**Background**

Pilots who race by onboard video build their own craft. They choose motors, propellers, speed controllers, radio and battery themselves, and buy the rest as a set. We need that set: a five-inch racing quadcopter frame, 190 mm true X, with its camera and flight controller. Sales are expected to be 500 a year, through specialist shops.

**Goals**

- After a crash, the pilot replaces only what broke, at the track, with hand tools.
- Camera up-tilt can be set anywhere from 28 to 35 degrees and holds in a crash.
- A motor seat rises no more than 0.3 mm at its full thrust of 10 N.
- The camera's guard takes a 100 N knock from the front, from the side or on its edges.
- The gyroscope is shielded from motor vibration.
- The set weighs at most 140 g and stands at most 85 mm high, without the buyer's parts.

**Constraints**

- Motors: 28 mm across, about 30 g, M3 holes on 16 to 19 mm circles, with a clip under the shaft. The 127 mm propellers turn 18 to 30 mm above the seats, and nothing may enter their discs.
- Battery: four cells, 14.8 V, 1.3 Ah, up to 180 g, held by a 20 mm strap. It gives 100 A at full thrust, shared by four speed controllers, one on each arm.
- Flight controller: standard 30.5 mm square of holes.
- Camera: standard full-size type, 28 mm over its sides, with M2 side threads.
- Use: outdoors, on wet grass and grit.
- Making cost: at most 80 euros, camera and flight controller included.
- Maker: a small precision workshop with its own circuit-board line. It has no budget for moulds or dies, and one person assembles with hand tools.

# The design

## What 190 mm and five inches leave in the middle

A true X of 190 mm puts each motor 95 mm from the centre and neighbours 134.4 mm apart. Propellers of 127 mm then leave 7.4 mm between tips. Their discs reach to 95 − 63.5 = 31.5 mm from the centre, so everything at propeller height must fit inside that.

The load cases are 10 N up at each motor, 100 N on the camera's guard, 100 A from the pack, and crashes that break arms.

## Choices that fix the layout

| Question | Taken | Set aside | Why it loses |
|---|---|---|---|
| Arms | four, clamped between two plates | one X-shaped plate | one broken arm scraps it, and the whole craft must be stripped |
| Arm material | carbon plate, 4 mm | aluminium, same shape | four arms weigh 85 g instead of 49 g; the set passes 140 g |
| Arm thickness | 4 mm | 3 mm | 0.21 × (4/3)³ = 0.50 mm of rise |
| Power distribution | on the flight controller | a second board | another level like the first adds 9.4 mm, to 85.1 mm, plus mass and cost |
| Battery | under the frame | behind the camera | it would hang off the centre plates and shift the balance |
| Camera guard | flat plates on standoffs | moulded pod | a 10,000 euro mould adds 20 euros a frame in its first year |

## An arm that comes out alone

The arm is 4 mm thick and 15 mm wide along its shank, with a 30 mm pad for the motor. The plates' edge holds it 27.5 mm from the centre, so the lever is 67.5 mm. With 60 GPa along the fibres, the rise is 10 × 67.5³ / (3 × 60,000 × 80) = 0.21 mm. At the stack screw's hole, without help from the plates, the stress is 10 × 73.4 / (16.8 × 4² / 6) = 16 MPa, against 700 MPa.

Each root fills a quarter of the centre and butts on its neighbours within 0.1 mm, so a knocked arm bears on them. Two M3 screws hold it. One ends in a lock nut, the other in the spacer that carries the flight controller. Each clamps with about 1.6 kN; thrust pries with only 10 × 67.5 / 5.9 = 114 N at the stack screw. Turning alternate arms over makes one shape serve all four corners, so the pilot carries one spare.

The lower plate is 1.5 mm thick. The upper is 2 mm, because the arms lift against its edge and the stack stands on it.

## A rigid stack with a floating board

The camera guard needs a stiff footing, while the gyroscope needs a soft one. Each aluminium spacer therefore has a 3.7 mm spigot that passes through the board's 4 mm hole and seats in a column above. The guard's load runs through metal. The board is held only by silicone rings, squeezed from 1 to 0.8 mm, with 0.15 mm of room round each spigot.

The board sits 7 mm above the deck. The arm bolts rise 4.5 mm, which leaves 2.5 mm for the strap. Between the spacers there is 30.5 − 6.5 = 24 mm for its 20 mm width.

The board has six layers, with two 3 oz planes for each pole. The pack's wires are soldered at the front edge, and plus, minus and throttle leave at each corner.

## Holding the camera's angle

Two small-headed M2 screws in the camera turn in 3 mm holes as pivots. Two more, 9.6 mm behind them, run in curved slots and clamp. At 0.15 N m each gives 0.15 / (0.2 × 0.002) = 375 N. Counting one rubbing face at a friction of 0.15, they hold 2 × 375 × 0.15 × 0.0096 = 1.1 N m. A 100 g crash, with all 14 g of camera taken at the lens face, asks 0.014 × 981 × 0.0275 = 0.38 N m. Clamping at the pivots alone would act at about 2 mm radius and hold a fifth as much.

The lens meets the front standoff at 24.7 degrees and the top one at 39.8.

## The knock, from guard to deck

The most slender strip of the side plate is 2.2 mm wide and 25.5 mm long, beside the slit. Struck at mid-span it sees (100 × 25.5 / 8) / (2 × 2.2² / 6) = 198 MPa, against 550.

The side plates' front edge lies 2 mm further forward than the 3.2 mm rim round their standoffs. With the plain rim, the lens's lower rim would stand proud of the plates by 0.8 mm at 35 degrees and 1.3 mm at the lowest tilt, and a flat wall could touch it. As it is, the lens lies at least 2 − 1.3 = 0.7 mm behind them. Whether a wide lens sees the plates is to be tested.

A push at the top standoff acts 36.6 mm above the tab screws, which are 36 mm apart. Each of the base's four tabs then carries 100 × 36.6 / 36 / 2 = 51 N up or down. At the base screw's hole 7.3 mm of floor is left beside the tab, and bends at 51 × 4.5 / (7.3 × 1.5² / 6) = 84 MPa; 5052-H32 yields near 190. The base screws see 100 × 43.6 / 30.5 / 2 = 71 N each. A side push at the same height is worse. It puts 100 × 36.6 / 39.5 / 2 = 46 N up or down each tab and 25 N across it, 6.25 mm above the middle of the floor: (46 × 4.5 + 25 × 6.25) / (7.3 × 1.5² / 6) = 133 MPa. That shares it evenly, but the top standoff stands 11.6 mm ahead of the tabs' middle. If the cage twists freely, the front tabs take (18 + 11.6) / 36 = 82% of it, and the floor there sees 133 × 0.82 / 0.5 = 218 MPa, past yield. The cage's twist must be worked out, and the base thickened unless that brings the stress below yield.

## Making 500 without a mould

| Piece | Material | Process, and what it asks |
|---|---|---|
| Arm | carbon plate, woven 0/90 | routed with its length along the fibres |
| Centre plates, side plates | carbon plate, quasi-isotropic | routed; window corners of 0.8 mm radius for a small cutter |
| Cage base | aluminium 5052-H32 | laser-cut, bent at 1.5 mm radius, drilled in a jig, anodised |
| Board spacer, column | aluminium 6061-T6 | turned, anodised |
| Battery pad | EPDM sheet, self-adhesive | cut to outline on its liner |
| Flight controller | FR4 | etched, placed, reflowed, then coated against water with the sockets and the holes for wires masked |

Standoffs, tab spacers, rings, grommet, camera, plugs, screws and nuts are bought. The screws are of steel, with black zinc plating against wet grass.

## The lead

Three wires, 46 mm long, make one loop behind the camera, so that it can tilt. They drop through a grommet in the cage base to a socket on the board. The 10 mm columns leave about 3 mm between plug and grommet for the wires.

## Building and mending

Arms go between the plates first, then bolts, stack screws and spacers, and the pad. Rings, board and columns follow, then the cage base, whose screws the camera guard later covers. One side plate goes on with its standoffs, then the camera with its lead plugged in, then the second side.

To change an arm, the pilot takes off its motor and speed controller, draws two screws from below and holds one nut; the stack stays. One of the two is threadlocked into a round spacer, which only friction keeps from turning with it. Four tab screws free the guard, and four base screws then free the board. With plain wires, 2 + 4 × 3 = 14 of them would have to be unsoldered at the track. So the building guide asks for a plug in each speed controller's three wires, as the pack's lead has, and for a spare board with its leads soldered on at home. The pilot coats the joints once they are soldered. The plugs are the buyer's, like the wires they sit in. Their room on the arms, and their warming at 100 A and 25 A, are to be tested.

## Check against the brief

| Target | Verdict |
|---|---|
| 190 mm true X, motor pattern | met: 2 × 95 mm, and M3 slots that span 16 to 19 mm circles |
| Clear propeller discs | met, by 2 mm at the tab screws' heads |
| Seat rise 0.3 mm | 0.21 mm for the arm alone; give in the clamp to be tested |
| Tilt 28 to 35 degrees | met, 24.7 to 39.8 |
| Tilt holds in a crash | 1.1 against 0.38 N m; to be tested |
| 100 N knock | side plates within limits, to be tested; the base isn't shown to take a side push at the top standoff until the cage's twist is worked out; a flat wall meets the side plates 0.7 mm before the lens |
| Vibration | to be tested |
| 140 g | the pieces add up to about 130 g with the board as plain FR4; its four 3 oz planes add about 4 g, and its components are still to be counted; to be weighed |
| 85 mm high | met, 75.7 mm |
| 100 A from a 1.3 Ah pack | lasts 1.3 × 3,600 / 100 = 47 s; estimated 15 K of warming, to be tested |
| Battery and strap | met for the strap's way, 24 mm wide for its 20 mm and 2.5 mm high; missed for the pack's shelter from stones |
| Board and camera mounts | met: holes 30.5 mm square, 28 mm between the side plates, M2 screws |
| Repair at the track | an arm needs two screws besides its motor's, but whether the round spacer holds still is to be tested; the flight controller changes without solder, as all its 14 power and throttle wires have plugs, whose room and warming are to be tested |
| Wet grass and grit | plating and anodising serve the metal, but the board lies open, with only its coating against water; to be tested |
| 80 euros | not costed, so prices and hours must be added up before release; one arm shape, bought standoffs, a single board and no moulds serve it |

I accept the first two of these weak spots; the others stay open:

- With this lens, tilts above 40 degrees need the top standoff left out.
- In plan the side plates' front edges come within 0.3 mm of the discs, and the rear cage screws within 0.5 mm. They are safe only because they sit 40 mm above the motor seats, over the propellers.
- The arm with its motor should ring near 180 Hz, or 10,800 rpm, which the motors pass through. The board's own frequency on its rings must be worked out, and softer rings chosen unless it lies well below that.
- A lasting 100 A in hot still air would overheat the board; only the pack's size prevents that. The building guide must name 1.3 Ah as the largest pack, or the board needs more copper.
- The battery takes the landings. A cell torn on a stone can burn.

Next to be done: strap a tough tray under the pack, to meet the ground in its place. The model that follows doesn't have it yet, and it holds up the release. Drops on stones must settle its thickness, and its outline must suit the packs that pilots buy. The tests of the plugs and of a wide lens's view hold up the release too.

The tray must keep within what is left under 140 g: about 6 g, less the board's components and any thickening of the cage base. Tray, wider side plates and coating add to the cost.

design.py (build123d, millimetres) builds the pieces and their assembly, and ends with product, the parts list, where each made piece names the folder of its shop programs. Its other words: bodies: what moves as one, the first standing still; joins: how the copies of a body hold; joints: a tree, each at 0 in the pose drawn; holds_by: the pair that keeps a setting, or hand, or load; stops: copies that meet at the end of a range; cables: drawn only; order: each copy with the way it comes from, and how far; show: about six seconds of the product at work; yearly: how many are made in a year; spec: the ratings, loads, sizes and flows of such a product; aside: pushed off its place meanwhile; tools: tool points with their payload.

FILE: design.py
"""Five-inch true-X racing frame with its camera, and a flight controller that also distributes the pack's power.
The buyer fits motors, propellers, a speed controller on each arm, the radio units, and the battery with its lead and strap."""

from math import acos, asin, atan2, degrees, radians, sqrt

from build123d import *


# Fasteners: button screws of class 10.9 and DIN 985 M3 lock nuts of class 8. A screw that ends in aluminium runs in freely, wet with
# medium threadlocker, so a round spacer or standoff is held only until it seats; from there the friction on its face holds it.
# Tightening: arm bolts 1.4 N m, of which the nut's insert takes 0.43 at most, and stack screws 1 N m: 1.6 kN each or more;
# cage and tab screws 0.7 N m; base screws 0.35 N m; the camera's screws 0.15 N m, dry.
THREAD, BASE_THREAD, CAMERA_THREAD = 3, 2.5, 2
PITCH = {THREAD: 0.5, BASE_THREAD: 0.45, CAMERA_THREAD: 0.4}
CLEAR, BASE_CLEAR, CAMERA_CLEAR = 3.2, 2.7, 2.4  # ISO 273
# Heads: across, high, across the key's flats. M3 and M2.5 are ISO 7380; the M2 has a wide truss head that spans its slot
HEADS = {THREAD: (5.7, 1.65, 2), BASE_THREAD: (4.7, 1.4, 1.5), CAMERA_THREAD: (5, 1.6, 1.5)}
HEAD_RIM, HEAD_LAND = 0.25, 0.3
PIVOT_HEAD_D, PIVOT_HEAD_H, PIVOT_SLOT = 2.8, 1.4, (0.5, 0.7)  # DIN 920 M2
NUT_FLATS, NUT_HEX_H, NUT_H, NUT_CROWN_D = 5.5, 2.4, 4, 5.2
PIVOT_SCREW, TILT_SCREW, CAGE_SCREW, LONG_SCREW, BASE_SCREW = 3, 5, 8, 12, 14  # lengths

# Arm, measured along it from the frame's centre
DIAGONAL = 190
MOTOR_R = DIAGONAL / 2
ARM_T, SHANK_W, PAD_W = 4, 15, 30
FLARE_FROM, FLARE_TO, ARM_TIP = 73.5, 86.5, 110.5
FLARE_IN_R, FLARE_OUT_R = 25, 10
MOTOR_RELIEF = 8  # room for the clip on the motor's shaft
MOTOR_PATTERN = (16, 19)  # standard M3 pattern of 22xx motors
THRUST = 10  # newtons at each pad, from a 2205 motor with a five-inch propeller
SEAM, SEAM_R = 0.1, 0.3  # neighbouring roots butt within the play of their screws; their rounded corners show as a seam
ROOT_NOSE_R = 2
CORNER_R = 0.5

# Centre plates; the arm roots follow their waists
LOWER_T, UPPER_T = 1.5, 2
PLATE_ACROSS = 55
WAIST_R = 25
WAIST_AT = (WAIST_R + SHANK_W / 2) * sqrt(2)
STACK = 30.5  # standard flight controller pattern
BOLT_Y = 5  # the arm bolts stand in line with the columns

# Battery pad: it stands higher than the screw heads, which lie in its notches. The pack's strap, 20 wide, crosses the deck
# from side to side between the spacers, in the 2.5 mm between the arm bolts and the board's bare underside
BATTERY_PAD, BATTERY_PAD_T, BATTERY_PAD_R, NOTCH_W = (36, 32), 2, 1, 7

# Stack: each board spacer is the nut of its arm's outer screw. Its spigot passes through the board and seats in the column,
# so the cage stands on metal, and the board floats between two silicone rings that are squeezed by a fifth.
SPACER_D, TAB_SPACER_L = 6.5, 3
BOARD, BOARD_T, BOARD_R, BOARD_GAP = 36.5, 1.6, 3, 7
BOARD_HOLE = 4  # standard for soft-mounted boards
RING_D, RING_T, RING_GAP = 6, 1, 0.8
STANDOFF_D, COLUMN_L = 5, 10
SPIGOT_D, SEAT_D, SEAT_DEPTH = 3.7, 3.8, 1
SPACER_L = BOARD_GAP - RING_GAP
SPIGOT_L = BOARD_T + 2 * RING_GAP + SEAT_DEPTH
EDGE_BREAK, FINE_BREAK = 0.2, 0.1
SPACER_THREAD_DEPTH, SPACER_DRILL_DEPTH, DRILL_ANGLE = 5.5, 6.3, 118
STANDOFF_THREAD_DEPTH = 8

# Plated holes in the board for soldered wires, as (x, y, hole): plus and minus of the pack's lead at the front edge, and plus, minus
# and throttle of a speed controller beside each column. All lie outside the strap's way
PACK_HOLES = [(-3.4, -14.6, 3.6), (3.4, -14.6, 3.6)]
ESC_HOLES = [(9.3, 12, 1.8), (9.3, 15.9, 1.8), (12.5, 10.9, 0.8)]

# Cage base
CAGE_W, SIDE_T = 28, 2  # between the side plates: the standard width of a full-size FPV camera
BASE_T, BASE_L = 1.5, 41
BASE_W = CAGE_W + 2 * (SIDE_T + TAB_SPACER_L + BASE_T)
BEND_R = 1.5  # 5052 bends no tighter than one thickness
BEND_X = BASE_W / 2 - BASE_T - BEND_R
TAB_W, TAB_H, TAB_R = 10, 10, 3
TAB_OPEN = 2  # degrees that each tab is left open: 0.2 of clearance a side and a lead-in, until its screw draws it square
TAB_HOLE_Y, TAB_HOLE_Z = 18, 7
WING_SPAN, WING_W, WING_R = 56.5, 16, 2
RELIEF_W = BASE_L / 2 - TAB_W - WING_W / 2
RELIEF_X = BEND_X - BASE_T / 2
TIE_SLOT, TIE_SLOT_X = (8, 2.5), 23.5  # for ties round the aerials
BASE_HOLE_D, BASE_HOLE_AT = 7, (9, 8)
LEAD_HOLE_Y = 14  # a hole for the grommet at each end, so that the base fits either way round

# Side plate: (rearward, upward) from the camera's pivot
PIVOT_OVER_TABS = 13.3
TOP, REAR, FRONT = Vector(-11.6, 23.3), Vector(25.3, 1.2), Vector(-23.8, 1.6)
LOW_FRONT, LOW_REAR = Vector(-TAB_HOLE_Y, -PIVOT_OVER_TABS), Vector(TAB_HOLE_Y, -PIVOT_OVER_TABS)
RIM, BROW_R, CHIN_R = 3.2, 22.5, 70
BROW_LOW, BROW_TOP = FRONT - Vector(2, 0), TOP - Vector(2, 0)  # the front edge reaches past the lens at every tilt
SLOPE = (REAR - TOP).normalized()
SLIT_FROM, SLIT_L, RAIL = 12.5, 25.5, 2.2
RAIL_OUT = CLEAR / 2 + RAIL - RIM
PEAK, HEEL = TOP + Vector(RAIL_OUT / -SLOPE.Y, 0), REAR + Vector(0, RAIL_OUT / SLOPE.X)
UPPER = TOP + SLOPE * SLIT_FROM
SPARE_HOLE, SPARE_D = (-22.5, 11.2), 2.5
PIVOT_HOLE, LOCK_R, LOCK_ARC = 3, 9.6, 55
UPPER_WINDOW = [(-16.8, 11.3), (-7.3, 15.1), (5.5, 8.5), (-10.3, 8.5)]
LOWER_WINDOW = [(-19.3, 6.4), (-13, 1.5), (-6.6, -10.4), (-18, -3.6)]
WINDOW_R = 0.8
KNOCK = 100  # newtons on the cage, from a hand or a tumble

# Camera, measured along its line of sight from the pivot
TILT = 35
CASE, CASE_R, CASE_WALL = 26, 4, 1.5
CASE_BACK, CASE_SEAM, CASE_SHOULDER, CASE_NECK, CASE_MOUTH = -12.5, -4, 0.5, 13, 18
CASE_BEVEL, NECK_D = 3, 14.5
CHEEK_W = 5.8
# The standard M2 side threads, at the pivot and behind it. A camera that has only the first is clamped there by the tilt screws.
INSERT_D, INSERT_L, INSERT_TIGHT, INSERT_DEPTH, BOSS_D = 3, 3, 0.08, 4, 5.4
LENS_THREAD, LENS_PITCH, LENS_FROM, LENS_FACE = 12, 0.5, 7, 27.5  # M12 x 0.5 board lens
LENS_D, LENS_HEAD = 16.5, 2.5
LENS_PLAIN = 21  # from here to its head the barrel has no thread
LENS_RING_D, LENS_RING_T = 14, 2
SENSOR_BOARD, SENSOR_BOARD_T, SENSOR, SENSOR_T = 24, 1, 10, 1.5

# Camera lead: JST SH, three poles at 1 mm
POLE_PITCH, WIRE_D = 1, 0.8
SOCKET = (5, 2.9, 4.25)
PLUG, PLUG_GRIP, PLUG_DEPTH = (4, 1.9), (5, 2.8, 2), 3
PLUG_KEY, PLUG_TIGHT, SOCKET_PLAY = 0.5, 0.04, 0.4
BOARD_SOCKET_Y, CAMERA_SOCKET_Y = LEAD_HOLE_Y, 3
# The lead's slack lies in one loop behind the camera; it steps sideways to pass itself
LOOP_AT, LOOP_R, LOOP_STEP, LOOP_ANGLES = Vector(20, -4), 3.5, 1.2, (-45, 20, 85, 150)

# Standard grommet that keeps the lead off the edge of the cage base
RUBBER_GROMMET_HOLE = 6  # hole in the panel
RUBBER_GROMMET_T = 1.5  # panel thickness
RUBBER_GROMMET_BORE = 4  # bore, for the cable
RUBBER_GROMMET_OD = 9  # flange diameter
RUBBER_GROMMET_F = 1.5  # flange thickness, each side
RUBBER_GROMMET_H = 4.5  # height over all
RUBBER_GROMMET_SKIN = 0  # skin that closes the bore at the outer face, 0 if open

# Heights: the frame stands on its battery pad
LOWER_Z = BATTERY_PAD_T
ARM_Z = LOWER_Z + LOWER_T
UPPER_Z = ARM_Z + ARM_T
DECK_Z = UPPER_Z + UPPER_T
BOARD_Z = DECK_Z + BOARD_GAP
RING_Z = BOARD_Z + BOARD_T
COLUMN_Z = RING_Z + RING_GAP
BASE_Z = COLUMN_Z + COLUMN_L
PIVOT_Z = BASE_Z + TAB_HOLE_Z + PIVOT_OVER_TABS

QUARTERS = [(1, 1), (-1, 1), (-1, -1), (1, -1)]
COLUMNS = [(sx * STACK / 2, sy * STACK / 2) for sx, sy in QUARTERS]
BOLTS = [(sx * STACK / 2, sy * BOLT_Y) for sx, sy in QUARTERS]
MOTORS = [(sx * MOTOR_R / sqrt(2), sy * MOTOR_R / sqrt(2)) for sx, sy in QUARTERS]
UPPER_STANDOFFS, LOW_STANDOFFS = [FRONT, TOP, UPPER, REAR], [LOW_FRONT, LOW_REAR]

# The standoffs that guard the lens are the tilt's stops: the front one meets its plain barrel at 25 degrees, the top one its head at 40.
# The curved slot runs on to 0 and 55 degrees, for a shorter lens or a cage without one of these two.
HEAD_CORNER = Vector(LENS_FACE - LENS_HEAD, LENS_D / 2)
TILT_LOW = degrees(atan2(FRONT.Y, -FRONT.X) + asin((LENS_THREAD + STANDOFF_D) / 2 / FRONT.length))
TILT_HIGH = degrees(
    atan2(TOP.Y, -TOP.X)
    - atan2(HEAD_CORNER.Y, HEAD_CORNER.X)
    - acos((TOP.length**2 + HEAD_CORNER.length**2 - (STANDOFF_D / 2) ** 2) / (2 * TOP.length * HEAD_CORNER.length))
)

UP = (Align.CENTER, Align.CENTER, Align.MIN)
DOWN = (Align.CENTER, Align.CENTER, Align.MAX)


def on_arm(x, y):
    """A place in the frame's first quarter, as (along, across) its arm."""
    return (x + y) / sqrt(2), (y - x) / sqrt(2)


def corners_at(sketch, x):
    return sketch.vertices().filter_by(lambda v: abs(v.X - x) < 1e-3)


def make_arm():
    """One shape for all four corners: neighbours lie the other way up."""
    nose = on_arm(SEAM / 2, SEAM / 2)
    seam_end = on_arm(SEAM / 2, WAIST_AT - sqrt(WAIST_R**2 - (SEAM / 2) ** 2))
    shank = (WAIST_AT / sqrt(2), SHANK_W / 2)
    pad_end = (ARM_TIP - PAD_W / 2, PAD_W / 2)
    with BuildPart() as arm:
        with BuildSketch() as outline:
            with BuildLine():
                Line(nose, seam_end)  # pointed root
                RadiusArc(seam_end, shank, -WAIST_R)
                Polyline(shank, (FLARE_FROM, SHANK_W / 2), (FLARE_TO, PAD_W / 2), pad_end)
                RadiusArc(pad_end, (ARM_TIP, 0), PAD_W / 2)
                mirror(about=Plane.XZ)
            make_face()
            fillet(corners_at(outline, FLARE_FROM), FLARE_IN_R)
            fillet(corners_at(outline, FLARE_TO), FLARE_OUT_R)
            fillet(corners_at(outline, nose[0]), ROOT_NOSE_R)
            fillet(corners_at(outline, seam_end[0]), SEAM_R)
        extrude(amount=ARM_T)
        with BuildSketch():
            with Locations((MOTOR_R, 0)):
                Circle(MOTOR_RELIEF / 2)
                with PolarLocations(sum(MOTOR_PATTERN) / 4, 4, start_angle=45):
                    SlotCenterToCenter((MOTOR_PATTERN[1] - MOTOR_PATTERN[0]) / 2, CLEAR)
        extrude(amount=ARM_T, mode=Mode.SUBTRACT)
        with Locations(on_arm(*COLUMNS[0]), on_arm(*BOLTS[0])):
            Hole(CLEAR / 2)
    return arm.part


def centre_plate(thickness):
    with BuildPart() as plate:
        with BuildSketch() as outline:
            Rectangle(PLATE_ACROSS, PLATE_ACROSS, rotation=45)
            with PolarLocations(WAIST_AT, 4):
                Circle(WAIST_R, mode=Mode.SUBTRACT)
            fillet(outline.vertices().filter_by(lambda v: abs(abs(v.X) + abs(v.Y) - PLATE_ACROSS / sqrt(2)) < 1e-3), CORNER_R)
        extrude(amount=thickness)
        with Locations(*COLUMNS, *BOLTS):
            Hole(CLEAR / 2)
    return plate.part


def make_lower_plate():
    return centre_plate(LOWER_T)


def make_upper_plate():
    return centre_plate(UPPER_T)


def make_battery_pad():
    """Self-adhesive solid rubber, which grips the pack and keeps it off the screw heads."""
    with BuildPart() as pad:
        with BuildSketch() as outline:
            Rectangle(*BATTERY_PAD)
            for x, y in COLUMNS + BOLTS:
                SlotCenterPoint((2 * x, y), (x, y), NOTCH_W, mode=Mode.SUBTRACT)
            for side in (1, -1):
                fillet(corners_at(outline, side * BATTERY_PAD[0] / 2), BATTERY_PAD_R)
        extrude(amount=BATTERY_PAD_T)
    return pad.part


def make_side_plate():
    """Its edge runs one rim's width outside the standoffs, a little more along the slit and in front, where it bows to shield the lens."""
    with BuildPart() as plate:
        with BuildSketch():
            with BuildLine():
                Polyline(BROW_TOP, PEAK, HEEL, REAR, LOW_REAR, LOW_FRONT)
                RadiusArc(LOW_FRONT, BROW_LOW, CHIN_R)
                RadiusArc(BROW_LOW, BROW_TOP, BROW_R)
            make_face()
            offset(amount=RIM)
        extrude(amount=SIDE_T)
        with BuildSketch() as windows:
            Polygon(*UPPER_WINDOW, align=None)
            Polygon(*LOWER_WINDOW, align=None)
            fillet(windows.vertices(), WINDOW_R)
        extrude(amount=SIDE_T, both=True, mode=Mode.SUBTRACT)
        with BuildSketch():
            SlotCenterPoint(UPPER + SLOPE * SLIT_L / 2, UPPER, CLEAR)
            with BuildLine(mode=Mode.PRIVATE) as lock_path:
                CenterArc((0, 0), LOCK_R, -LOCK_ARC, LOCK_ARC)
            SlotArc(lock_path.edge(), CAMERA_CLEAR)
        extrude(amount=SIDE_T, both=True, mode=Mode.SUBTRACT)
        with Locations(FRONT, TOP, REAR, *LOW_STANDOFFS):
            Hole(CLEAR / 2)
        Hole(PIVOT_HOLE / 2)
        with Locations(SPARE_HOLE):
            Hole(SPARE_D / 2)
    return plate.part


def base_floor():
    """The flat of the cage base between its bends, with the two wings and the windows."""
    with BuildSketch() as floor:
        Rectangle(2 * BEND_X, BASE_L)
        RectangleRounded(WING_SPAN, WING_W, WING_R)
        with GridLocations(2 * (RELIEF_X + RELIEF_W), WING_W + RELIEF_W, 2, 2):
            SlotOverall(3 * RELIEF_W, RELIEF_W, mode=Mode.SUBTRACT)
        Circle(BASE_HOLE_D / 2, mode=Mode.SUBTRACT)
        with GridLocations(2 * BASE_HOLE_AT[0], 2 * BASE_HOLE_AT[1], 2, 2):
            Circle(BASE_HOLE_D / 2, mode=Mode.SUBTRACT)
        with GridLocations(0, 2 * LEAD_HOLE_Y, 1, 2):
            Circle(RUBBER_GROMMET_HOLE / 2, mode=Mode.SUBTRACT)
        with GridLocations(2 * TIE_SLOT_X, 0, 2, 1):
            SlotOverall(*TIE_SLOT, rotation=90, mode=Mode.SUBTRACT)
    return floor.sketch


def make_cage_base():
    """The heads of its four M2.5 screws lie on the flat, beside the bends."""
    bend_z = BASE_T + BEND_R
    with BuildPart() as tab:
        with BuildSketch(Plane.XZ.offset(-BASE_L / 2)):
            with Locations((BEND_X, bend_z)):
                Circle(BEND_R + BASE_T)
                Circle(BEND_R, mode=Mode.SUBTRACT)
                Rectangle(bend_z, bend_z, align=(Align.MIN, Align.MAX), mode=Mode.INTERSECT)
            with Locations((BASE_W / 2, bend_z)):
                Rectangle(BASE_T, TAB_H - bend_z, align=(Align.MAX, Align.MIN))
        extrude(amount=TAB_W)
        fillet(tab.edges().filter_by(Axis.X).group_by(Axis.Z)[-1], TAB_R)
        mirror(about=Plane.XZ)
        mirror(about=Plane.YZ)
    with BuildPart() as base:
        extrude(base_floor(), amount=BASE_T)
        add(tab.part)
        with Locations(*COLUMNS):
            Hole(BASE_CLEAR / 2)
        with Locations(Plane.YZ):
            with Locations((-TAB_HOLE_Y, TAB_HOLE_Z), (TAB_HOLE_Y, TAB_HOLE_Z)):
                Hole(CLEAR / 2)
    return base.part


def make_board_spacer():
    """Tapped M3 from below for the stack screw, and M2.5 through its spigot for the base screw."""
    with BuildPart() as spacer:
        Cylinder(SPACER_D / 2, SPACER_L, align=UP)
        chamfer(spacer.edges().filter_by(GeomType.CIRCLE), EDGE_BREAK)
        Cylinder(SPIGOT_D / 2, SPACER_L + SPIGOT_L, align=UP)
        chamfer(spacer.edges().sort_by(Axis.Z)[-1], FINE_BREAK)
        with Locations((0, 0, SPACER_L + SPIGOT_L)):
            CounterSinkHole(BASE_THREAD / 2, BASE_CLEAR / 2, counter_sink_angle=90)
        with Locations(Plane.YX):
            CounterSinkHole(THREAD / 2, THREAD / 2 + EDGE_BREAK, SPACER_THREAD_DEPTH, 90)
    return spacer.part


def make_column():
    """A plain sleeve round the base screw; the seat in its foot centres it on the spigot."""
    with BuildPart() as column:
        Cylinder(STANDOFF_D / 2, COLUMN_L, align=UP)
        chamfer(column.edges().filter_by(GeomType.CIRCLE), FINE_BREAK)
        with Locations((0, 0, COLUMN_L)):
            CounterSinkHole(BASE_CLEAR / 2, BASE_CLEAR / 2 + EDGE_BREAK, counter_sink_angle=90)
        with Locations(Plane.YX):
            CounterSinkHole(SEAT_D / 2, SEAT_D / 2 + EDGE_BREAK, SEAT_DEPTH, 90)
    return column.part


def stock_spacer(outside, length, bore, depth=None):
    """A catalogue spacer with broken edges and a lead-in at both mouths; bored through, or to a depth from each end."""
    with BuildPart() as spacer:
        Cylinder(outside / 2, length, align=UP)
        chamfer(spacer.edges().filter_by(GeomType.CIRCLE), EDGE_BREAK)
        with Locations(Plane.XY.offset(length), Plane.YX):
            CounterSinkHole(bore / 2, bore / 2 + EDGE_BREAK, depth, 90)
    return spacer.part


def make_tab_spacer():
    return stock_spacer(SPACER_D, TAB_SPACER_L, CLEAR)


def make_standoff():
    """Tapped M3 at both ends."""
    return stock_spacer(STANDOFF_D, CAGE_W, THREAD, STANDOFF_THREAD_DEPTH)


def esc_holes(sx, sy):
    return [(sx * x, sy * y, size) for x, y, size in ESC_HOLES]


def make_flight_controller():
    with BuildPart() as board:
        with BuildSketch():
            RectangleRounded(BOARD, BOARD, BOARD_R)
        extrude(amount=BOARD_T)
        with Locations(*COLUMNS):
            Hole(BOARD_HOLE / 2)
        for x, y, size in PACK_HOLES + [hole for quarter in QUARTERS for hole in esc_holes(*quarter)]:
            with Locations((x, y)):
                Hole(size / 2)
    return board.part


def make_ring():
    """At its free thickness, about its middle plane."""
    with BuildPart() as ring:
        Cylinder(RING_D / 2, RING_T)
        Hole(SPIGOT_D / 2)
    return ring.part


def shank(size, length):
    """The half outline of a screw's shank, from its tip to under its head."""
    lead = 0.7 * PITCH[size]
    return [(0, -length), (size / 2 - lead, -length), (size / 2, lead - length), (size / 2, 0)]


def make_screw(size, length):
    """A domed head with a hexagon socket."""
    across, high, key = HEADS[size]
    crown, rim = (key / 2 + HEAD_LAND, high), (across / 2, HEAD_RIM)
    with BuildPart() as screw:
        with BuildSketch(Plane.XZ):
            with BuildLine():
                Polyline(crown, (0, high), *shank(size, length), (across / 2, 0), rim)
                RadiusArc(rim, crown, -across / 2)
            make_face()
        revolve(axis=Axis.Z)
        with BuildSketch(Plane.XY.offset(high)):
            RegularPolygon(key / 2, 6, major_radius=False)
        extrude(amount=-2 * high / 3, mode=Mode.SUBTRACT)
    return screw.part


def make_pivot_screw():
    """DIN 920 M2. Tight in the camera, its small head is the pivot; it ends below the side plate's face."""
    with BuildPart() as screw:
        with BuildSketch(Plane.XZ):
            Polygon((0, PIVOT_HEAD_H), *shank(CAMERA_THREAD, PIVOT_SCREW), (PIVOT_HEAD_D / 2, 0), (PIVOT_HEAD_D / 2, PIVOT_HEAD_H), align=None)
        revolve(axis=Axis.Z)
        chamfer(screw.edges().sort_by(Axis.Z)[-1], EDGE_BREAK)
        with Locations((0, 0, PIVOT_HEAD_H)):
            Box(PIVOT_HEAD_D, *PIVOT_SLOT, align=DOWN, mode=Mode.SUBTRACT)
    return screw.part


def make_nut():
    """DIN 985 M3."""
    with BuildPart() as nut:
        with BuildSketch():
            RegularPolygon(NUT_FLATS / 2, 6, major_radius=False)
        extrude(amount=NUT_HEX_H)
        Cylinder(NUT_CROWN_D / 2, NUT_H, align=UP)
        fillet(nut.edges().sort_by(Axis.Z)[-1], CORNER_R)
        Hole(THREAD / 2)
    return nut.part


def cheek():
    """The pad on each side of the camera that a side plate is drawn against."""
    with BuildSketch(Plane.YZ) as pad:
        with Locations((0, -LOCK_R / 2)):
            SlotCenterToCenter(LOCK_R, CHEEK_W, rotation=90)
    return pad.sketch


def side_seats(along):
    """Both ends of a line across the camera, with z pointing outward."""
    return [Pos(side * CAGE_W / 2, 0, along) * Rot(0, side * 90, 0) for side in (1, -1)]


def make_camera_front():
    """The front half of the bought camera's case, with the lens holder, and a boss on each side for a pivot screw's insert."""
    room = CASE - 2 * CASE_WALL
    with BuildPart() as case:
        with BuildSketch(Plane.XY.offset(CASE_SHOULDER)) as shoulder:
            RectangleRounded(CASE, CASE, CASE_R)
        with BuildSketch(Plane.XY.offset(CASE_NECK)):
            Circle(NECK_D / 2)
        loft()
        extrude(shoulder.sketch, amount=CASE_SEAM - CASE_SHOULDER)
        with Locations((0, 0, CASE_NECK)):
            Cylinder(NECK_D / 2, CASE_MOUTH - CASE_NECK, align=UP)
        extrude(cheek(), amount=CAGE_W / 2, both=True)
        split(bisect_by=Plane.XY.offset(CASE_SEAM))
        with BuildSketch(Plane.XY.offset(CASE_SEAM)):
            RectangleRounded(room, room, CASE_R)
        extrude(amount=CASE_SHOULDER - CASE_SEAM, mode=Mode.SUBTRACT)
        with BuildSketch(Plane.XY.offset(CASE_SEAM)):
            RectangleRounded(SENSOR_BOARD, SENSOR_BOARD, CASE_R)
        extrude(amount=SENSOR_BOARD_T, mode=Mode.SUBTRACT)
        Hole(LENS_THREAD / 2)
        with Locations(*side_seats(0)):
            Cylinder(BOSS_D / 2, INSERT_DEPTH + CASE_WALL, align=DOWN)
            Hole(INSERT_D / 2, INSERT_L)
            Hole(CAMERA_CLEAR / 2, INSERT_DEPTH)
    return case.part


def plug_section(tight=0):
    """A plug's nose, or the mouth that takes it: two cut corners key it."""
    with BuildSketch() as section:
        Rectangle(PLUG[0] + tight, PLUG[1] + tight)
        chamfer(section.vertices().group_by(Axis.Y)[-1], PLUG_KEY)
    return section.sketch


def make_camera_back():
    """The rear half of the case, with a boss on each side for a tilt screw's insert."""
    room = CASE - 2 * CASE_WALL
    with BuildPart() as case:
        with BuildSketch(Plane.XY.offset(CASE_BACK)):
            RectangleRounded(CASE, CASE - 2 * CASE_BEVEL, CASE_R)
        with BuildSketch(Plane.XY.offset(CASE_BACK + CASE_BEVEL)) as full:
            RectangleRounded(CASE, CASE, CASE_R)
        loft()
        extrude(full.sketch, amount=CASE_SEAM - CASE_BACK - CASE_BEVEL)
        with BuildSketch(Plane.XY.offset(CASE_SEAM)):
            RectangleRounded(room, room, CASE_R)
        extrude(amount=CASE_BACK + CASE_BEVEL - CASE_SEAM, mode=Mode.SUBTRACT)
        with Locations(*side_seats(-LOCK_R)):
            Cylinder(BOSS_D / 2, INSERT_DEPTH + CASE_WALL, align=DOWN)
            Hole(INSERT_D / 2, INSERT_L)
            Hole(CAMERA_CLEAR / 2, INSERT_DEPTH)
        with Locations((0, CAMERA_SOCKET_Y, CASE_BACK)):
            Box(SOCKET[0] + SOCKET_PLAY, SOCKET[1] + SOCKET_PLAY, CASE_BEVEL, align=UP, mode=Mode.SUBTRACT)
    return case.part


def make_insert():
    """Knurled brass M2 insert, pressed hot into the camera's case."""
    with BuildPart() as insert:
        Cylinder((INSERT_D + INSERT_TIGHT) / 2, INSERT_L, align=DOWN)
        Hole(CAMERA_THREAD / 2)
    return insert.part


def make_sensor_board():
    """The camera's own board with its image sensor and socket, shut in between the case's halves."""
    with BuildPart() as board:
        with BuildSketch():
            RectangleRounded(SENSOR_BOARD, SENSOR_BOARD, CASE_R)
        extrude(amount=SENSOR_BOARD_T)
        Box(SENSOR, SENSOR, SENSOR_BOARD_T + SENSOR_T, align=UP)
        with Locations((0, CAMERA_SOCKET_Y)):
            Box(*SOCKET[:2], CASE_SEAM - CASE_BACK, align=DOWN)
        with BuildSketch(Plane((0, CAMERA_SOCKET_Y, CASE_BACK - CASE_SEAM), x_dir=(1, 0, 0), z_dir=(0, 0, -1))):
            add(plug_section())
        extrude(amount=-PLUG_DEPTH, mode=Mode.SUBTRACT)
    return board.part


def make_lens():
    with BuildPart() as lens:
        with Locations((0, 0, LENS_FACE)):
            Cylinder(LENS_D / 2, LENS_HEAD, align=DOWN)
            Cylinder(LENS_THREAD / 2, LENS_FACE - LENS_FROM, align=DOWN)
        chamfer(lens.edges().sort_by(Axis.Z)[-1], EDGE_BREAK)
    return lens.part


def make_lens_ring():
    with BuildPart() as ring:
        Cylinder(LENS_RING_D / 2, LENS_RING_T, align=UP)
        chamfer(ring.edges().filter_by(GeomType.CIRCLE), EDGE_BREAK)
        Hole(LENS_THREAD / 2)
    return ring.part


def make_socket():
    """JST SH BM03B, top entry."""
    with BuildPart() as socket:
        Box(*SOCKET, align=UP)
        with BuildSketch(Plane.XY.offset(SOCKET[2])):
            add(plug_section())
        extrude(amount=-PLUG_DEPTH, mode=Mode.SUBTRACT)
    return socket.part


def make_plug():
    """JST SH SHR-03V."""
    with BuildPart() as plug:
        Box(*PLUG_GRIP, align=UP)
        extrude(plug_section(PLUG_TIGHT), amount=PLUG_DEPTH, dir=(0, 0, -1))
    return plug.part


def make_rubber_grommet_grommet():
    with BuildPart() as grommet:
        with Locations((0, 0, RUBBER_GROMMET_F / 2), (0, 0, -RUBBER_GROMMET_T - RUBBER_GROMMET_F / 2)):
            Cylinder(RUBBER_GROMMET_OD / 2, RUBBER_GROMMET_F)
        fillet(grommet.edges(), 0.4 * RUBBER_GROMMET_F)
        with Locations((0, 0, -RUBBER_GROMMET_T / 2)):
            Cylinder(RUBBER_GROMMET_HOLE / 2, RUBBER_GROMMET_T)  # the groove that the panel sits in
        with Locations((0, 0, RUBBER_GROMMET_F - RUBBER_GROMMET_SKIN)):
            Cylinder(RUBBER_GROMMET_BORE / 2, RUBBER_GROMMET_H - RUBBER_GROMMET_SKIN, align=(Align.CENTER, Align.CENTER, Align.MAX), mode=Mode.SUBTRACT)
        rims = grommet.edges().filter_by(GeomType.CIRCLE).filter_by(lambda e: abs(e.radius - RUBBER_GROMMET_BORE / 2) < 0.01).sort_by(Axis.Z)
        fillet(rims[:1] if RUBBER_GROMMET_SKIN else rims, 0.2 * RUBBER_GROMMET_F)
    return grommet.part


def arm_place(sx, sy):
    turn = Rot(0, 0, degrees(atan2(sy, sx)))
    return Pos(0, 0, ARM_Z) * turn if sx == sy else Pos(0, 0, UPPER_Z) * turn * Rot(180, 0, 0)


def across(side, x, spot):
    """At a spot of the side plate, x from the middle, with its own z pointing out of that side of the cage."""
    return Pos(side * x, spot.X, PIVOT_Z + spot.Y) * Rot(0, side * 90, 0)


def side_place(x):
    return Plane.YZ.offset(x).location * Pos(0, PIVOT_Z)


SIDES = (-1, 1)
SIDE_X = CAGE_W / 2 + SIDE_T
TAB_SCREW_BITE = LONG_SCREW - (BASE_W - CAGE_W) / 2
PIVOT, LOCK = Vector(0, 0), Vector(LOCK_R, 0).rotate(Axis.Z, -TILT)
CAMERA = Pos(0, 0, PIVOT_Z) * Rot(90 - TILT, 0, 0)
CAMERA_PLUG = CAMERA * Pos(0, CAMERA_SOCKET_Y, CASE_BACK) * Rot(180, 0, 0)
BOARD_PLUG = Pos(0, BOARD_SOCKET_Y, RING_Z + SOCKET[2])

if __name__ == "__main__":
    arm, side_plate, standoff = make_arm(), make_side_plate(), make_standoff()
    board_spacer, tab_spacer, column, ring = make_board_spacer(), make_tab_spacer(), make_column(), make_ring()
    cage_screw, long_screw = make_screw(THREAD, CAGE_SCREW), make_screw(THREAD, LONG_SCREW)
    base_screw, tilt_screw = make_screw(BASE_THREAD, BASE_SCREW), make_screw(CAMERA_THREAD, TILT_SCREW)
    pivot_screw, nut, insert, plug = make_pivot_screw(), make_nut(), make_insert(), make_plug()
    assembly = Compound(children=[
        Pos(0, 0, LOWER_Z) * make_lower_plate(),  # Lower plate-1
        *[arm_place(sx, sy) * arm for sx, sy in QUARTERS],  # Arm
        Pos(0, 0, UPPER_Z) * make_upper_plate(),  # Upper plate-1
        *[Pos(x, y, LOWER_Z) * Rot(180, 0, 0) * long_screw for x, y in BOLTS],  # Arm bolt
        *[Pos(x, y, DECK_Z) * nut for x, y in BOLTS],  # Lock nut
        *[Pos(x, y, LOWER_Z) * Rot(180, 0, 0) * long_screw for x, y in COLUMNS],  # Stack screw
        *[Pos(x, y, DECK_Z) * board_spacer for x, y in COLUMNS],  # Board spacer
        *[Pos(x, y, BOARD_Z - RING_GAP / 2) * ring for x, y in COLUMNS],  # Black ring
        Pos(0, 0, BOARD_Z) * make_flight_controller(),  # Flight controller-1
        Pos(0, BOARD_SOCKET_Y, RING_Z) * make_socket(),  # Camera socket-1
        *[Pos(x, y, RING_Z + RING_GAP / 2) * ring for x, y in COLUMNS],  # Red ring
        *[Pos(x, y, COLUMN_Z) * column for x, y in COLUMNS],  # Column
        Pos(0, 0, BASE_Z) * make_cage_base(),  # Cage base-1
        Pos(0, LEAD_HOLE_Y, BASE_Z + BASE_T) * make_rubber_grommet_grommet(),  # Grommet-1
        *[Pos(x, y, BASE_Z + BASE_T) * base_screw for x, y in COLUMNS],  # Base screw
        *[side_place(x) * side_plate for x in (-SIDE_X, CAGE_W / 2)],  # Side plate
        *[across(1, -CAGE_W / 2, spot) * standoff for spot in UPPER_STANDOFFS + LOW_STANDOFFS],  # Standoff
        *[across(side, SIDE_X, spot) * cage_screw for side in SIDES for spot in UPPER_STANDOFFS],  # Cage screw
        *[across(side, SIDE_X, spot) * tab_spacer for side in SIDES for spot in LOW_STANDOFFS],  # Tab spacer
        *[across(side, BASE_W / 2, spot) * long_screw for side in SIDES for spot in LOW_STANDOFFS],  # Tab screw
        CAMERA * make_camera_front(),  # Camera front-1
        CAMERA * make_camera_back(),  # Camera back-1
        *[across(side, CAGE_W / 2, spot) * insert for spot in (LOCK, PIVOT) for side in SIDES],  # Camera insert
        CAMERA * Pos(0, 0, CASE_SEAM) * make_sensor_board(),  # Sensor board-1
        CAMERA * make_lens(),  # Lens-1
        CAMERA * Pos(0, 0, CASE_MOUTH) * make_lens_ring(),  # Lens ring-1
        *[across(side, CAGE_W / 2, PIVOT) * pivot_screw for side in SIDES],  # Pivot screw
        *[across(side, SIDE_X, LOCK) * tilt_screw for side in SIDES],  # Tilt screw
        *[place * plug for place in (CAMERA_PLUG, BOARD_PLUG)],  # Lead plug
        Pos(0, 0, LOWER_Z - BATTERY_PAD_T) * make_battery_pad(),  # Battery pad-1
    ])


def copies(name, *numbers):
    return [f"{name}-{n}" for n in numbers or (1, 2, 3, 4)]


def thread(male, size, start, end):
    return [{"male": male, "d": size, "pitch": PITCH.get(size, LENS_PITCH), "from": [0, 0, start], "to": [0, 0, end]}]


def wire_end(place, pole, way):
    """Where a wire leaves a plug, and the way it runs there."""
    at = place * Pos(pole * POLE_PITCH, 0, PLUG_GRIP[2])
    return list(at.position), list(at.z_axis.direction * way)


def lead_way(pole):
    """One wire, 46 mm long: from the camera once round the loop, then down through the grommet to the board."""
    x, loop = pole * POLE_PITCH, []
    drift = LOOP_STEP / (LOOP_R * radians(LOOP_ANGLES[1] - LOOP_ANGLES[0]))
    for k, angle in enumerate(LOOP_ANGLES):
        out = Vector(1, 0).rotate(Axis.Z, angle)
        at = LOOP_AT + out * LOOP_R
        loop.append(["frame", [x + k * LOOP_STEP, at.X, PIVOT_Z + at.Y], list(Vector(drift, -out.Y, out.X).normalized())])
    through_grommet = ["frame", [x, LEAD_HOLE_Y, BASE_Z + BASE_T], [0, 0, -1]]
    return [["camera", *wire_end(CAMERA_PLUG, pole, 1)], *loop, through_grommet, ["frame", *wire_end(BOARD_PLUG, pole, -1)]]


def button(size, length):
    return {"bought": f"ISO7380 M{size}x{length}", "finish": "blackened steel"}


def camera_screw(name, length):
    return {"bought": name, "material": "bolt steel 23MnB4", "finish": "blackened steel", "threads": thread(True, CAMERA_THREAD, 0, -length)}


# Arms and plates are ordered in and routed from the carbon fibre plate that "stock" names, with 3K twill faces.
# Arm, woven along its length (60 GPa, 700 MPa): it bends 0.2 mm at full thrust, rings at 180 Hz with its motor, and breaks at 410 N on its pad.
# Centre and side plates, quasi-isotropic (45 GPa, 550 MPa): a knock on the rail beside the slit gives 200 MPa.
CARBON = {"material": "phenolic laminate", "finish": "#2c2c2e plastic"}
WOVEN, ISOTROPIC = "carbon fibre plate, woven 0/90", "carbon fibre plate, quasi-isotropic"
ORANGE = {"material": "aluminium 6061-T6", "finish": "#e8953c anodised aluminium"}
BLACK = {"material": "aluminium 6061-T6", "finish": "#262628 anodised aluminium"}
RING = {"bought": f"silicone washer {SPIGOT_D} x {RING_D} x {RING_T}, 40 Shore A", "material": "silicone"}
FPV_CAMERA = {"bought": "FPV camera 26 x 26, 28 wide, M2 side threads, 5 V 0.5 W, with M12 lens", "finish": "black plastic"}
CAMERA_UNIT = ["Camera front-1", "Camera back-1", *copies("Camera insert"), "Sensor board-1", "Lens-1", "Lens ring-1"]

product = {
    "name": "FPV racing quadcopter frame, 190 mm true X",
    "yearly": 500,
    "pieces": {
        "Arm": {"folder": "arm", "stock": WOVEN, **CARBON},
        "Lower plate": {"folder": "lower_plate", "stock": ISOTROPIC, **CARBON},
        "Upper plate": {"folder": "upper_plate", "stock": ISOTROPIC, **CARBON},
        "Side plate": {"folder": "side_plate", "stock": ISOTROPIC, **CARBON},
        "Battery pad": {"folder": "battery_pad", "material": "rubber EPDM", "finish": "black rubber"},
        "Cage base": {"folder": "cage_base", **ORANGE, "material": "aluminium 5052-H32"},
        "Column": {"folder": "column", **BLACK},
        "Board spacer": {"folder": "board_spacer", **BLACK},
        "Flight controller": {"folder": "flight_controller", "material": "FR4", "finish": "black plastic"},
        "Standoff": {
            "bought": f"aluminium round standoff M{THREAD} x {CAGE_W}, threaded at both ends, outside {STANDOFF_D}, anodised", **ORANGE,
            "threads": thread(False, THREAD, 0, STANDOFF_THREAD_DEPTH) + thread(False, THREAD, CAGE_W, CAGE_W - STANDOFF_THREAD_DEPTH),
        },
        "Tab spacer": {"bought": f"aluminium round spacer M{THREAD} x {TAB_SPACER_L}, plain, outside {SPACER_D}, anodised", **BLACK},
        "Red ring": {**RING, "finish": "#5e1822 rubber"},
        "Black ring": {**RING, "finish": "black rubber"},
        "Arm bolt": button(THREAD, LONG_SCREW),
        "Stack screw": button(THREAD, LONG_SCREW),
        "Base screw": button(BASE_THREAD, BASE_SCREW),
        "Cage screw": button(THREAD, CAGE_SCREW),
        "Tab screw": button(THREAD, LONG_SCREW),
        "Tilt screw": camera_screw(f"truss-head socket screw M{CAMERA_THREAD}x{TILT_SCREW}", TILT_SCREW),
        "Pivot screw": camera_screw(f"DIN 920 small-head screw M{CAMERA_THREAD}x{PIVOT_SCREW}", PIVOT_SCREW),
        "Lock nut": {
            "bought": f"hexagon lock nut DIN 985 M{THREAD}, class 8", "material": "cold-heading steel C10C", "finish": "blackened steel",
            "threads": thread(False, THREAD, 0, NUT_HEX_H),
        },
        "Camera front": {**FPV_CAMERA, "material": "ABS", "grams": 3.5, "threads": thread(False, LENS_THREAD, CASE_MOUTH, CASE_SHOULDER)},
        "Camera back": {**FPV_CAMERA, "material": "ABS", "grams": 3},
        "Camera insert": {**FPV_CAMERA, "material": "brass C360", "finish": "brass", "grams": 0.1, "threads": thread(False, CAMERA_THREAD, 0, -INSERT_L)},
        "Sensor board": {**FPV_CAMERA, "material": "FR4", "finish": "green plastic", "grams": 2},
        "Lens": {**FPV_CAMERA, "grams": 5, "threads": thread(True, LENS_THREAD, LENS_PLAIN, LENS_FROM)},
        "Lens ring": {**FPV_CAMERA, "grams": 0.2, "threads": thread(False, LENS_THREAD, LENS_RING_T, 0)},
        "Grommet": {"bought": "rubber grommet for a 6 mm hole, 6 x 4, 1.5 mm panel", "material": "rubber", "finish": "black rubber", "grams": 0.23},
        "Camera socket": {"bought": "JST SH socket BM03B, 3 poles, 1 A", "material": "PA6", "finish": "black plastic", "grams": 0.1},
        "Lead plug": {"bought": "JST SH plug SHR-03V, 3 poles, 1 A", "material": "PA6", "finish": "black plastic", "grams": 0.1},
    },
    "bodies": {"frame": ["Lower plate-1"], "camera": [*CAMERA_UNIT, *copies("Pivot screw", 1, 2), *copies("Tilt screw", 1, 2), "Lead plug-1"]},
    "joins": [
        ["Camera socket-1", "Flight controller-1", "solder"],
        # The inserts are knurled and set hot by the camera's maker
        *[[name, "Camera back-1", "press"] for name in copies("Camera insert", 1, 2)],
        *[[name, "Camera front-1", "press"] for name in copies("Camera insert", 3, 4)],
        ["Battery pad-1", "Lower plate-1", "glue"],
        ["Grommet-1", "Cage base-1", "snap"],
        ["Lead plug-1", "Sensor board-1", "press"],
        ["Lead plug-2", "Camera socket-1", "press"],
    ],
    "joints": [{
        "name": "tilt", "type": "hinge", "on": "frame", "moves": "camera", "at": [0, 0, PIVOT_Z], "axis": [-1, 0, 0],
        "range": [TILT_LOW - TILT, TILT_HIGH - TILT], "holds_by": ["Tilt screw-1", "Side plate-1"],  # both sides clamp alike
    }],
    "stops": [
        {"joint": "tilt", "at": TILT_LOW - TILT, "between": ["Lens-1", "Standoff-1"]},
        {"joint": "tilt", "at": TILT_HIGH - TILT, "between": ["Lens-1", "Standoff-2"]},
    ],
    # The frame has no tool; the payload is the buyer's battery, strapped against the pad
    "tools": [{"on": "Battery pad-1", "at": [0, 0, 0], "payload_kg": 0.18}],
    # Rails: 14.8 V (16.8 V full), 100 A at full thrust, from the buyer's four-cell pack by its XT60 lead, whose 12 AWG wires are soldered through J3;
    #     two 3 oz planes for each pole carry it to J6 to J9, one at each corner, which give that arm's speed controller
    #     25 A, its return and its throttle signal. The speed controller lies on the arm and drives its motor;
    #   the same voltage, 0.25 A, through a 0.5 A resettable fuse and past an 18 V suppressor to the board's converter;
    #   5 V, 0.7 A, from the converter to the camera (J2), the receiver (J4) and the video transmitter (J5);
    #     these three sockets take the same plug, and each has 5 V, ground and its signal on pins 1, 2 and 3;
    #   3.3 V, 0.1 A, from the board's regulator to processor and gyroscope, which USB (J1) feeds on the bench;
    #     a TVS array (U5) behind that socket clamps its two data lines and its 5 V.
    # Camera: 5 V, ground and video by the three wires below. There is no brake or stop button: the radio's arming switch and
    # failsafe stop the motors, and the pack's plug isolates the craft.
    "cables": [{"d": WIRE_D, "finish": f"{colour} rubber", "through": lead_way(pole)} for pole, colour in ((1, "red"), (0, "black"), (-1, "yellow"))],
    # In service an arm slides out once its two screws are drawn from below, and the stack stays. Four tab screws free the cage,
    # and four base screws the board, while the arms stay clamped. The camera comes out behind either side plate.
    "order": [
        {"put": ["Lower plate-1"]},
        *[{"put": [name], "from": [0, 0, 1], "travel": 10} for name in copies("Arm")],
        {"put": ["Upper plate-1"], "from": [0, 0, 1], "travel": 10},
        {"put": copies("Arm bolt"), "from": [0, 0, -1], "travel": 15},
        {"put": copies("Lock nut"), "from": [0, 0, 1], "travel": 10},
        {"put": copies("Stack screw"), "from": [0, 0, -1], "travel": 15},
        {"put": copies("Board spacer"), "from": [0, 0, 1], "travel": 10},
        {"put": ["Battery pad-1"], "from": [0, 0, -1], "travel": 10},
        {"put": copies("Black ring"), "from": [0, 0, 1], "travel": 10},
        {"group": "controller", "steps": [{"put": ["Flight controller-1"]}, {"put": ["Camera socket-1"], "from": [0, 0, 1], "travel": 10}]},
        {"put": ["@controller"], "from": [0, 0, 1], "travel": 15},
        {"put": ["Lead plug-2"], "from": [0, 0, 1], "travel": 15},
        {"put": copies("Red ring"), "from": [0, 0, 1], "travel": 10},
        {"put": copies("Column"), "from": [0, 0, 1], "travel": 10},
        {"put": ["Cage base-1"], "from": [0, 0, 1], "travel": 10},
        {"put": copies("Base screw"), "from": [0, 0, 1], "travel": 20},
        {"put": ["Grommet-1"], "from": [0, 0, 1], "travel": 10},  # it is stretched over the lead's free plug first
        # The first two tab screws are the pilots: spacers and side plate are threaded on them. Each in turn is drawn back flush
        # with the plate, and driven into its low standoff
        {"put": copies("Tab screw", 1, 2), "from": [-1, 0, 0], "travel": 15},
        {"put": copies("Tab spacer", 1, 2), "from": [1, 0, 0], "travel": 12},
        {"group": "cage side", "steps": [
            {"put": ["Side plate-1"]},
            {"put": copies("Cage screw"), "from": [-1, 0, 0], "travel": 12},
            {"put": copies("Standoff"), "from": [1, 0, 0], "travel": 10},
        ]},
        {"put": ["@cage side"], "path": [[9, 0, 0], [0, 0, 20]]},
        {"put": ["Standoff-5"], "from": [0, -1, 0], "travel": 20, "aside": {"Tab screw-1": [-TAB_SCREW_BITE, 0, 0]}},
        {"put": ["Standoff-6"], "from": [0, 1, 0], "travel": 20, "aside": {"Tab screw-2": [-TAB_SCREW_BITE, 0, 0]}},
        # The lead is plugged into the camera in the hand, beside the open cage
        {"group": "camera", "steps": [
            {"put": CAMERA_UNIT},
            {"put": ["Pivot screw-1"], "from": [-1, 0, 0], "travel": 10},
            {"put": ["Pivot screw-2"], "from": [1, 0, 0], "travel": 10},
            {"put": ["Lead plug-1"], "from": list(CAMERA_PLUG.z_axis.direction), "travel": 10},
        ]},
        {"put": ["@camera"], "from": [1, 0, 0], "travel": 40},
        {"put": ["Tilt screw-1"], "from": [-1, 0, 0], "travel": 10},
        {"put": ["Side plate-2"], "path": [[2, 0, 0], [0, 0, 45]]},
        {"put": copies("Cage screw", 5, 6, 7, 8), "from": [1, 0, 0], "travel": 12},
        {"put": ["Tilt screw-2"], "from": [1, 0, 0], "travel": 10},
        # The cage now stands in line with the open tabs; each of the last two spacers is held until its own screw has passed
        {"put": ["Tab spacer-3"], "from": [0, -1, 0], "travel": 15},
        {"put": ["Tab screw-3"], "from": [1, 0, 0], "travel": 15},
        {"put": ["Tab spacer-4"], "from": [0, 1, 0], "travel": 15},
        {"put": ["Tab screw-4"], "from": [1, 0, 0], "travel": 15},
    ],
    "show": [
        {"move": {"tilt": TILT_LOW - TILT}, "seconds": 1.5},
        {"move": {"tilt": TILT_HIGH - TILT}, "seconds": 2},
        {"move": {"tilt": TILT_LOW - TILT}, "seconds": 1.5},
        {"move": {"tilt": 0}, "seconds": 1},
    ],
    "spec": {
        "size": [165, 165, 75.7],
        "grams": 130,
        "volts": 14.8,
        "mates": [["Flight controller-1", f"holes {STACK}"], ["Cage base-1", f"holes {STACK}"]],
        "loads": [
            *[{"on": name, "newtons": THRUST, "way": [0, 0, 1], "at": [x, y, UPPER_Z]} for name, (x, y) in zip(copies("Arm"), MOTORS)],
            {"on": "Standoff-2", "newtons": KNOCK, "way": [0, 1, 0], "at": [0, TOP.X, PIVOT_Z + TOP.Y]},
            {"on": "Side plate-1", "newtons": KNOCK, "way": [1, 0, 0], "at": [-SIDE_X, 0, PIVOT_Z + RIM]},
        ],
    },
}
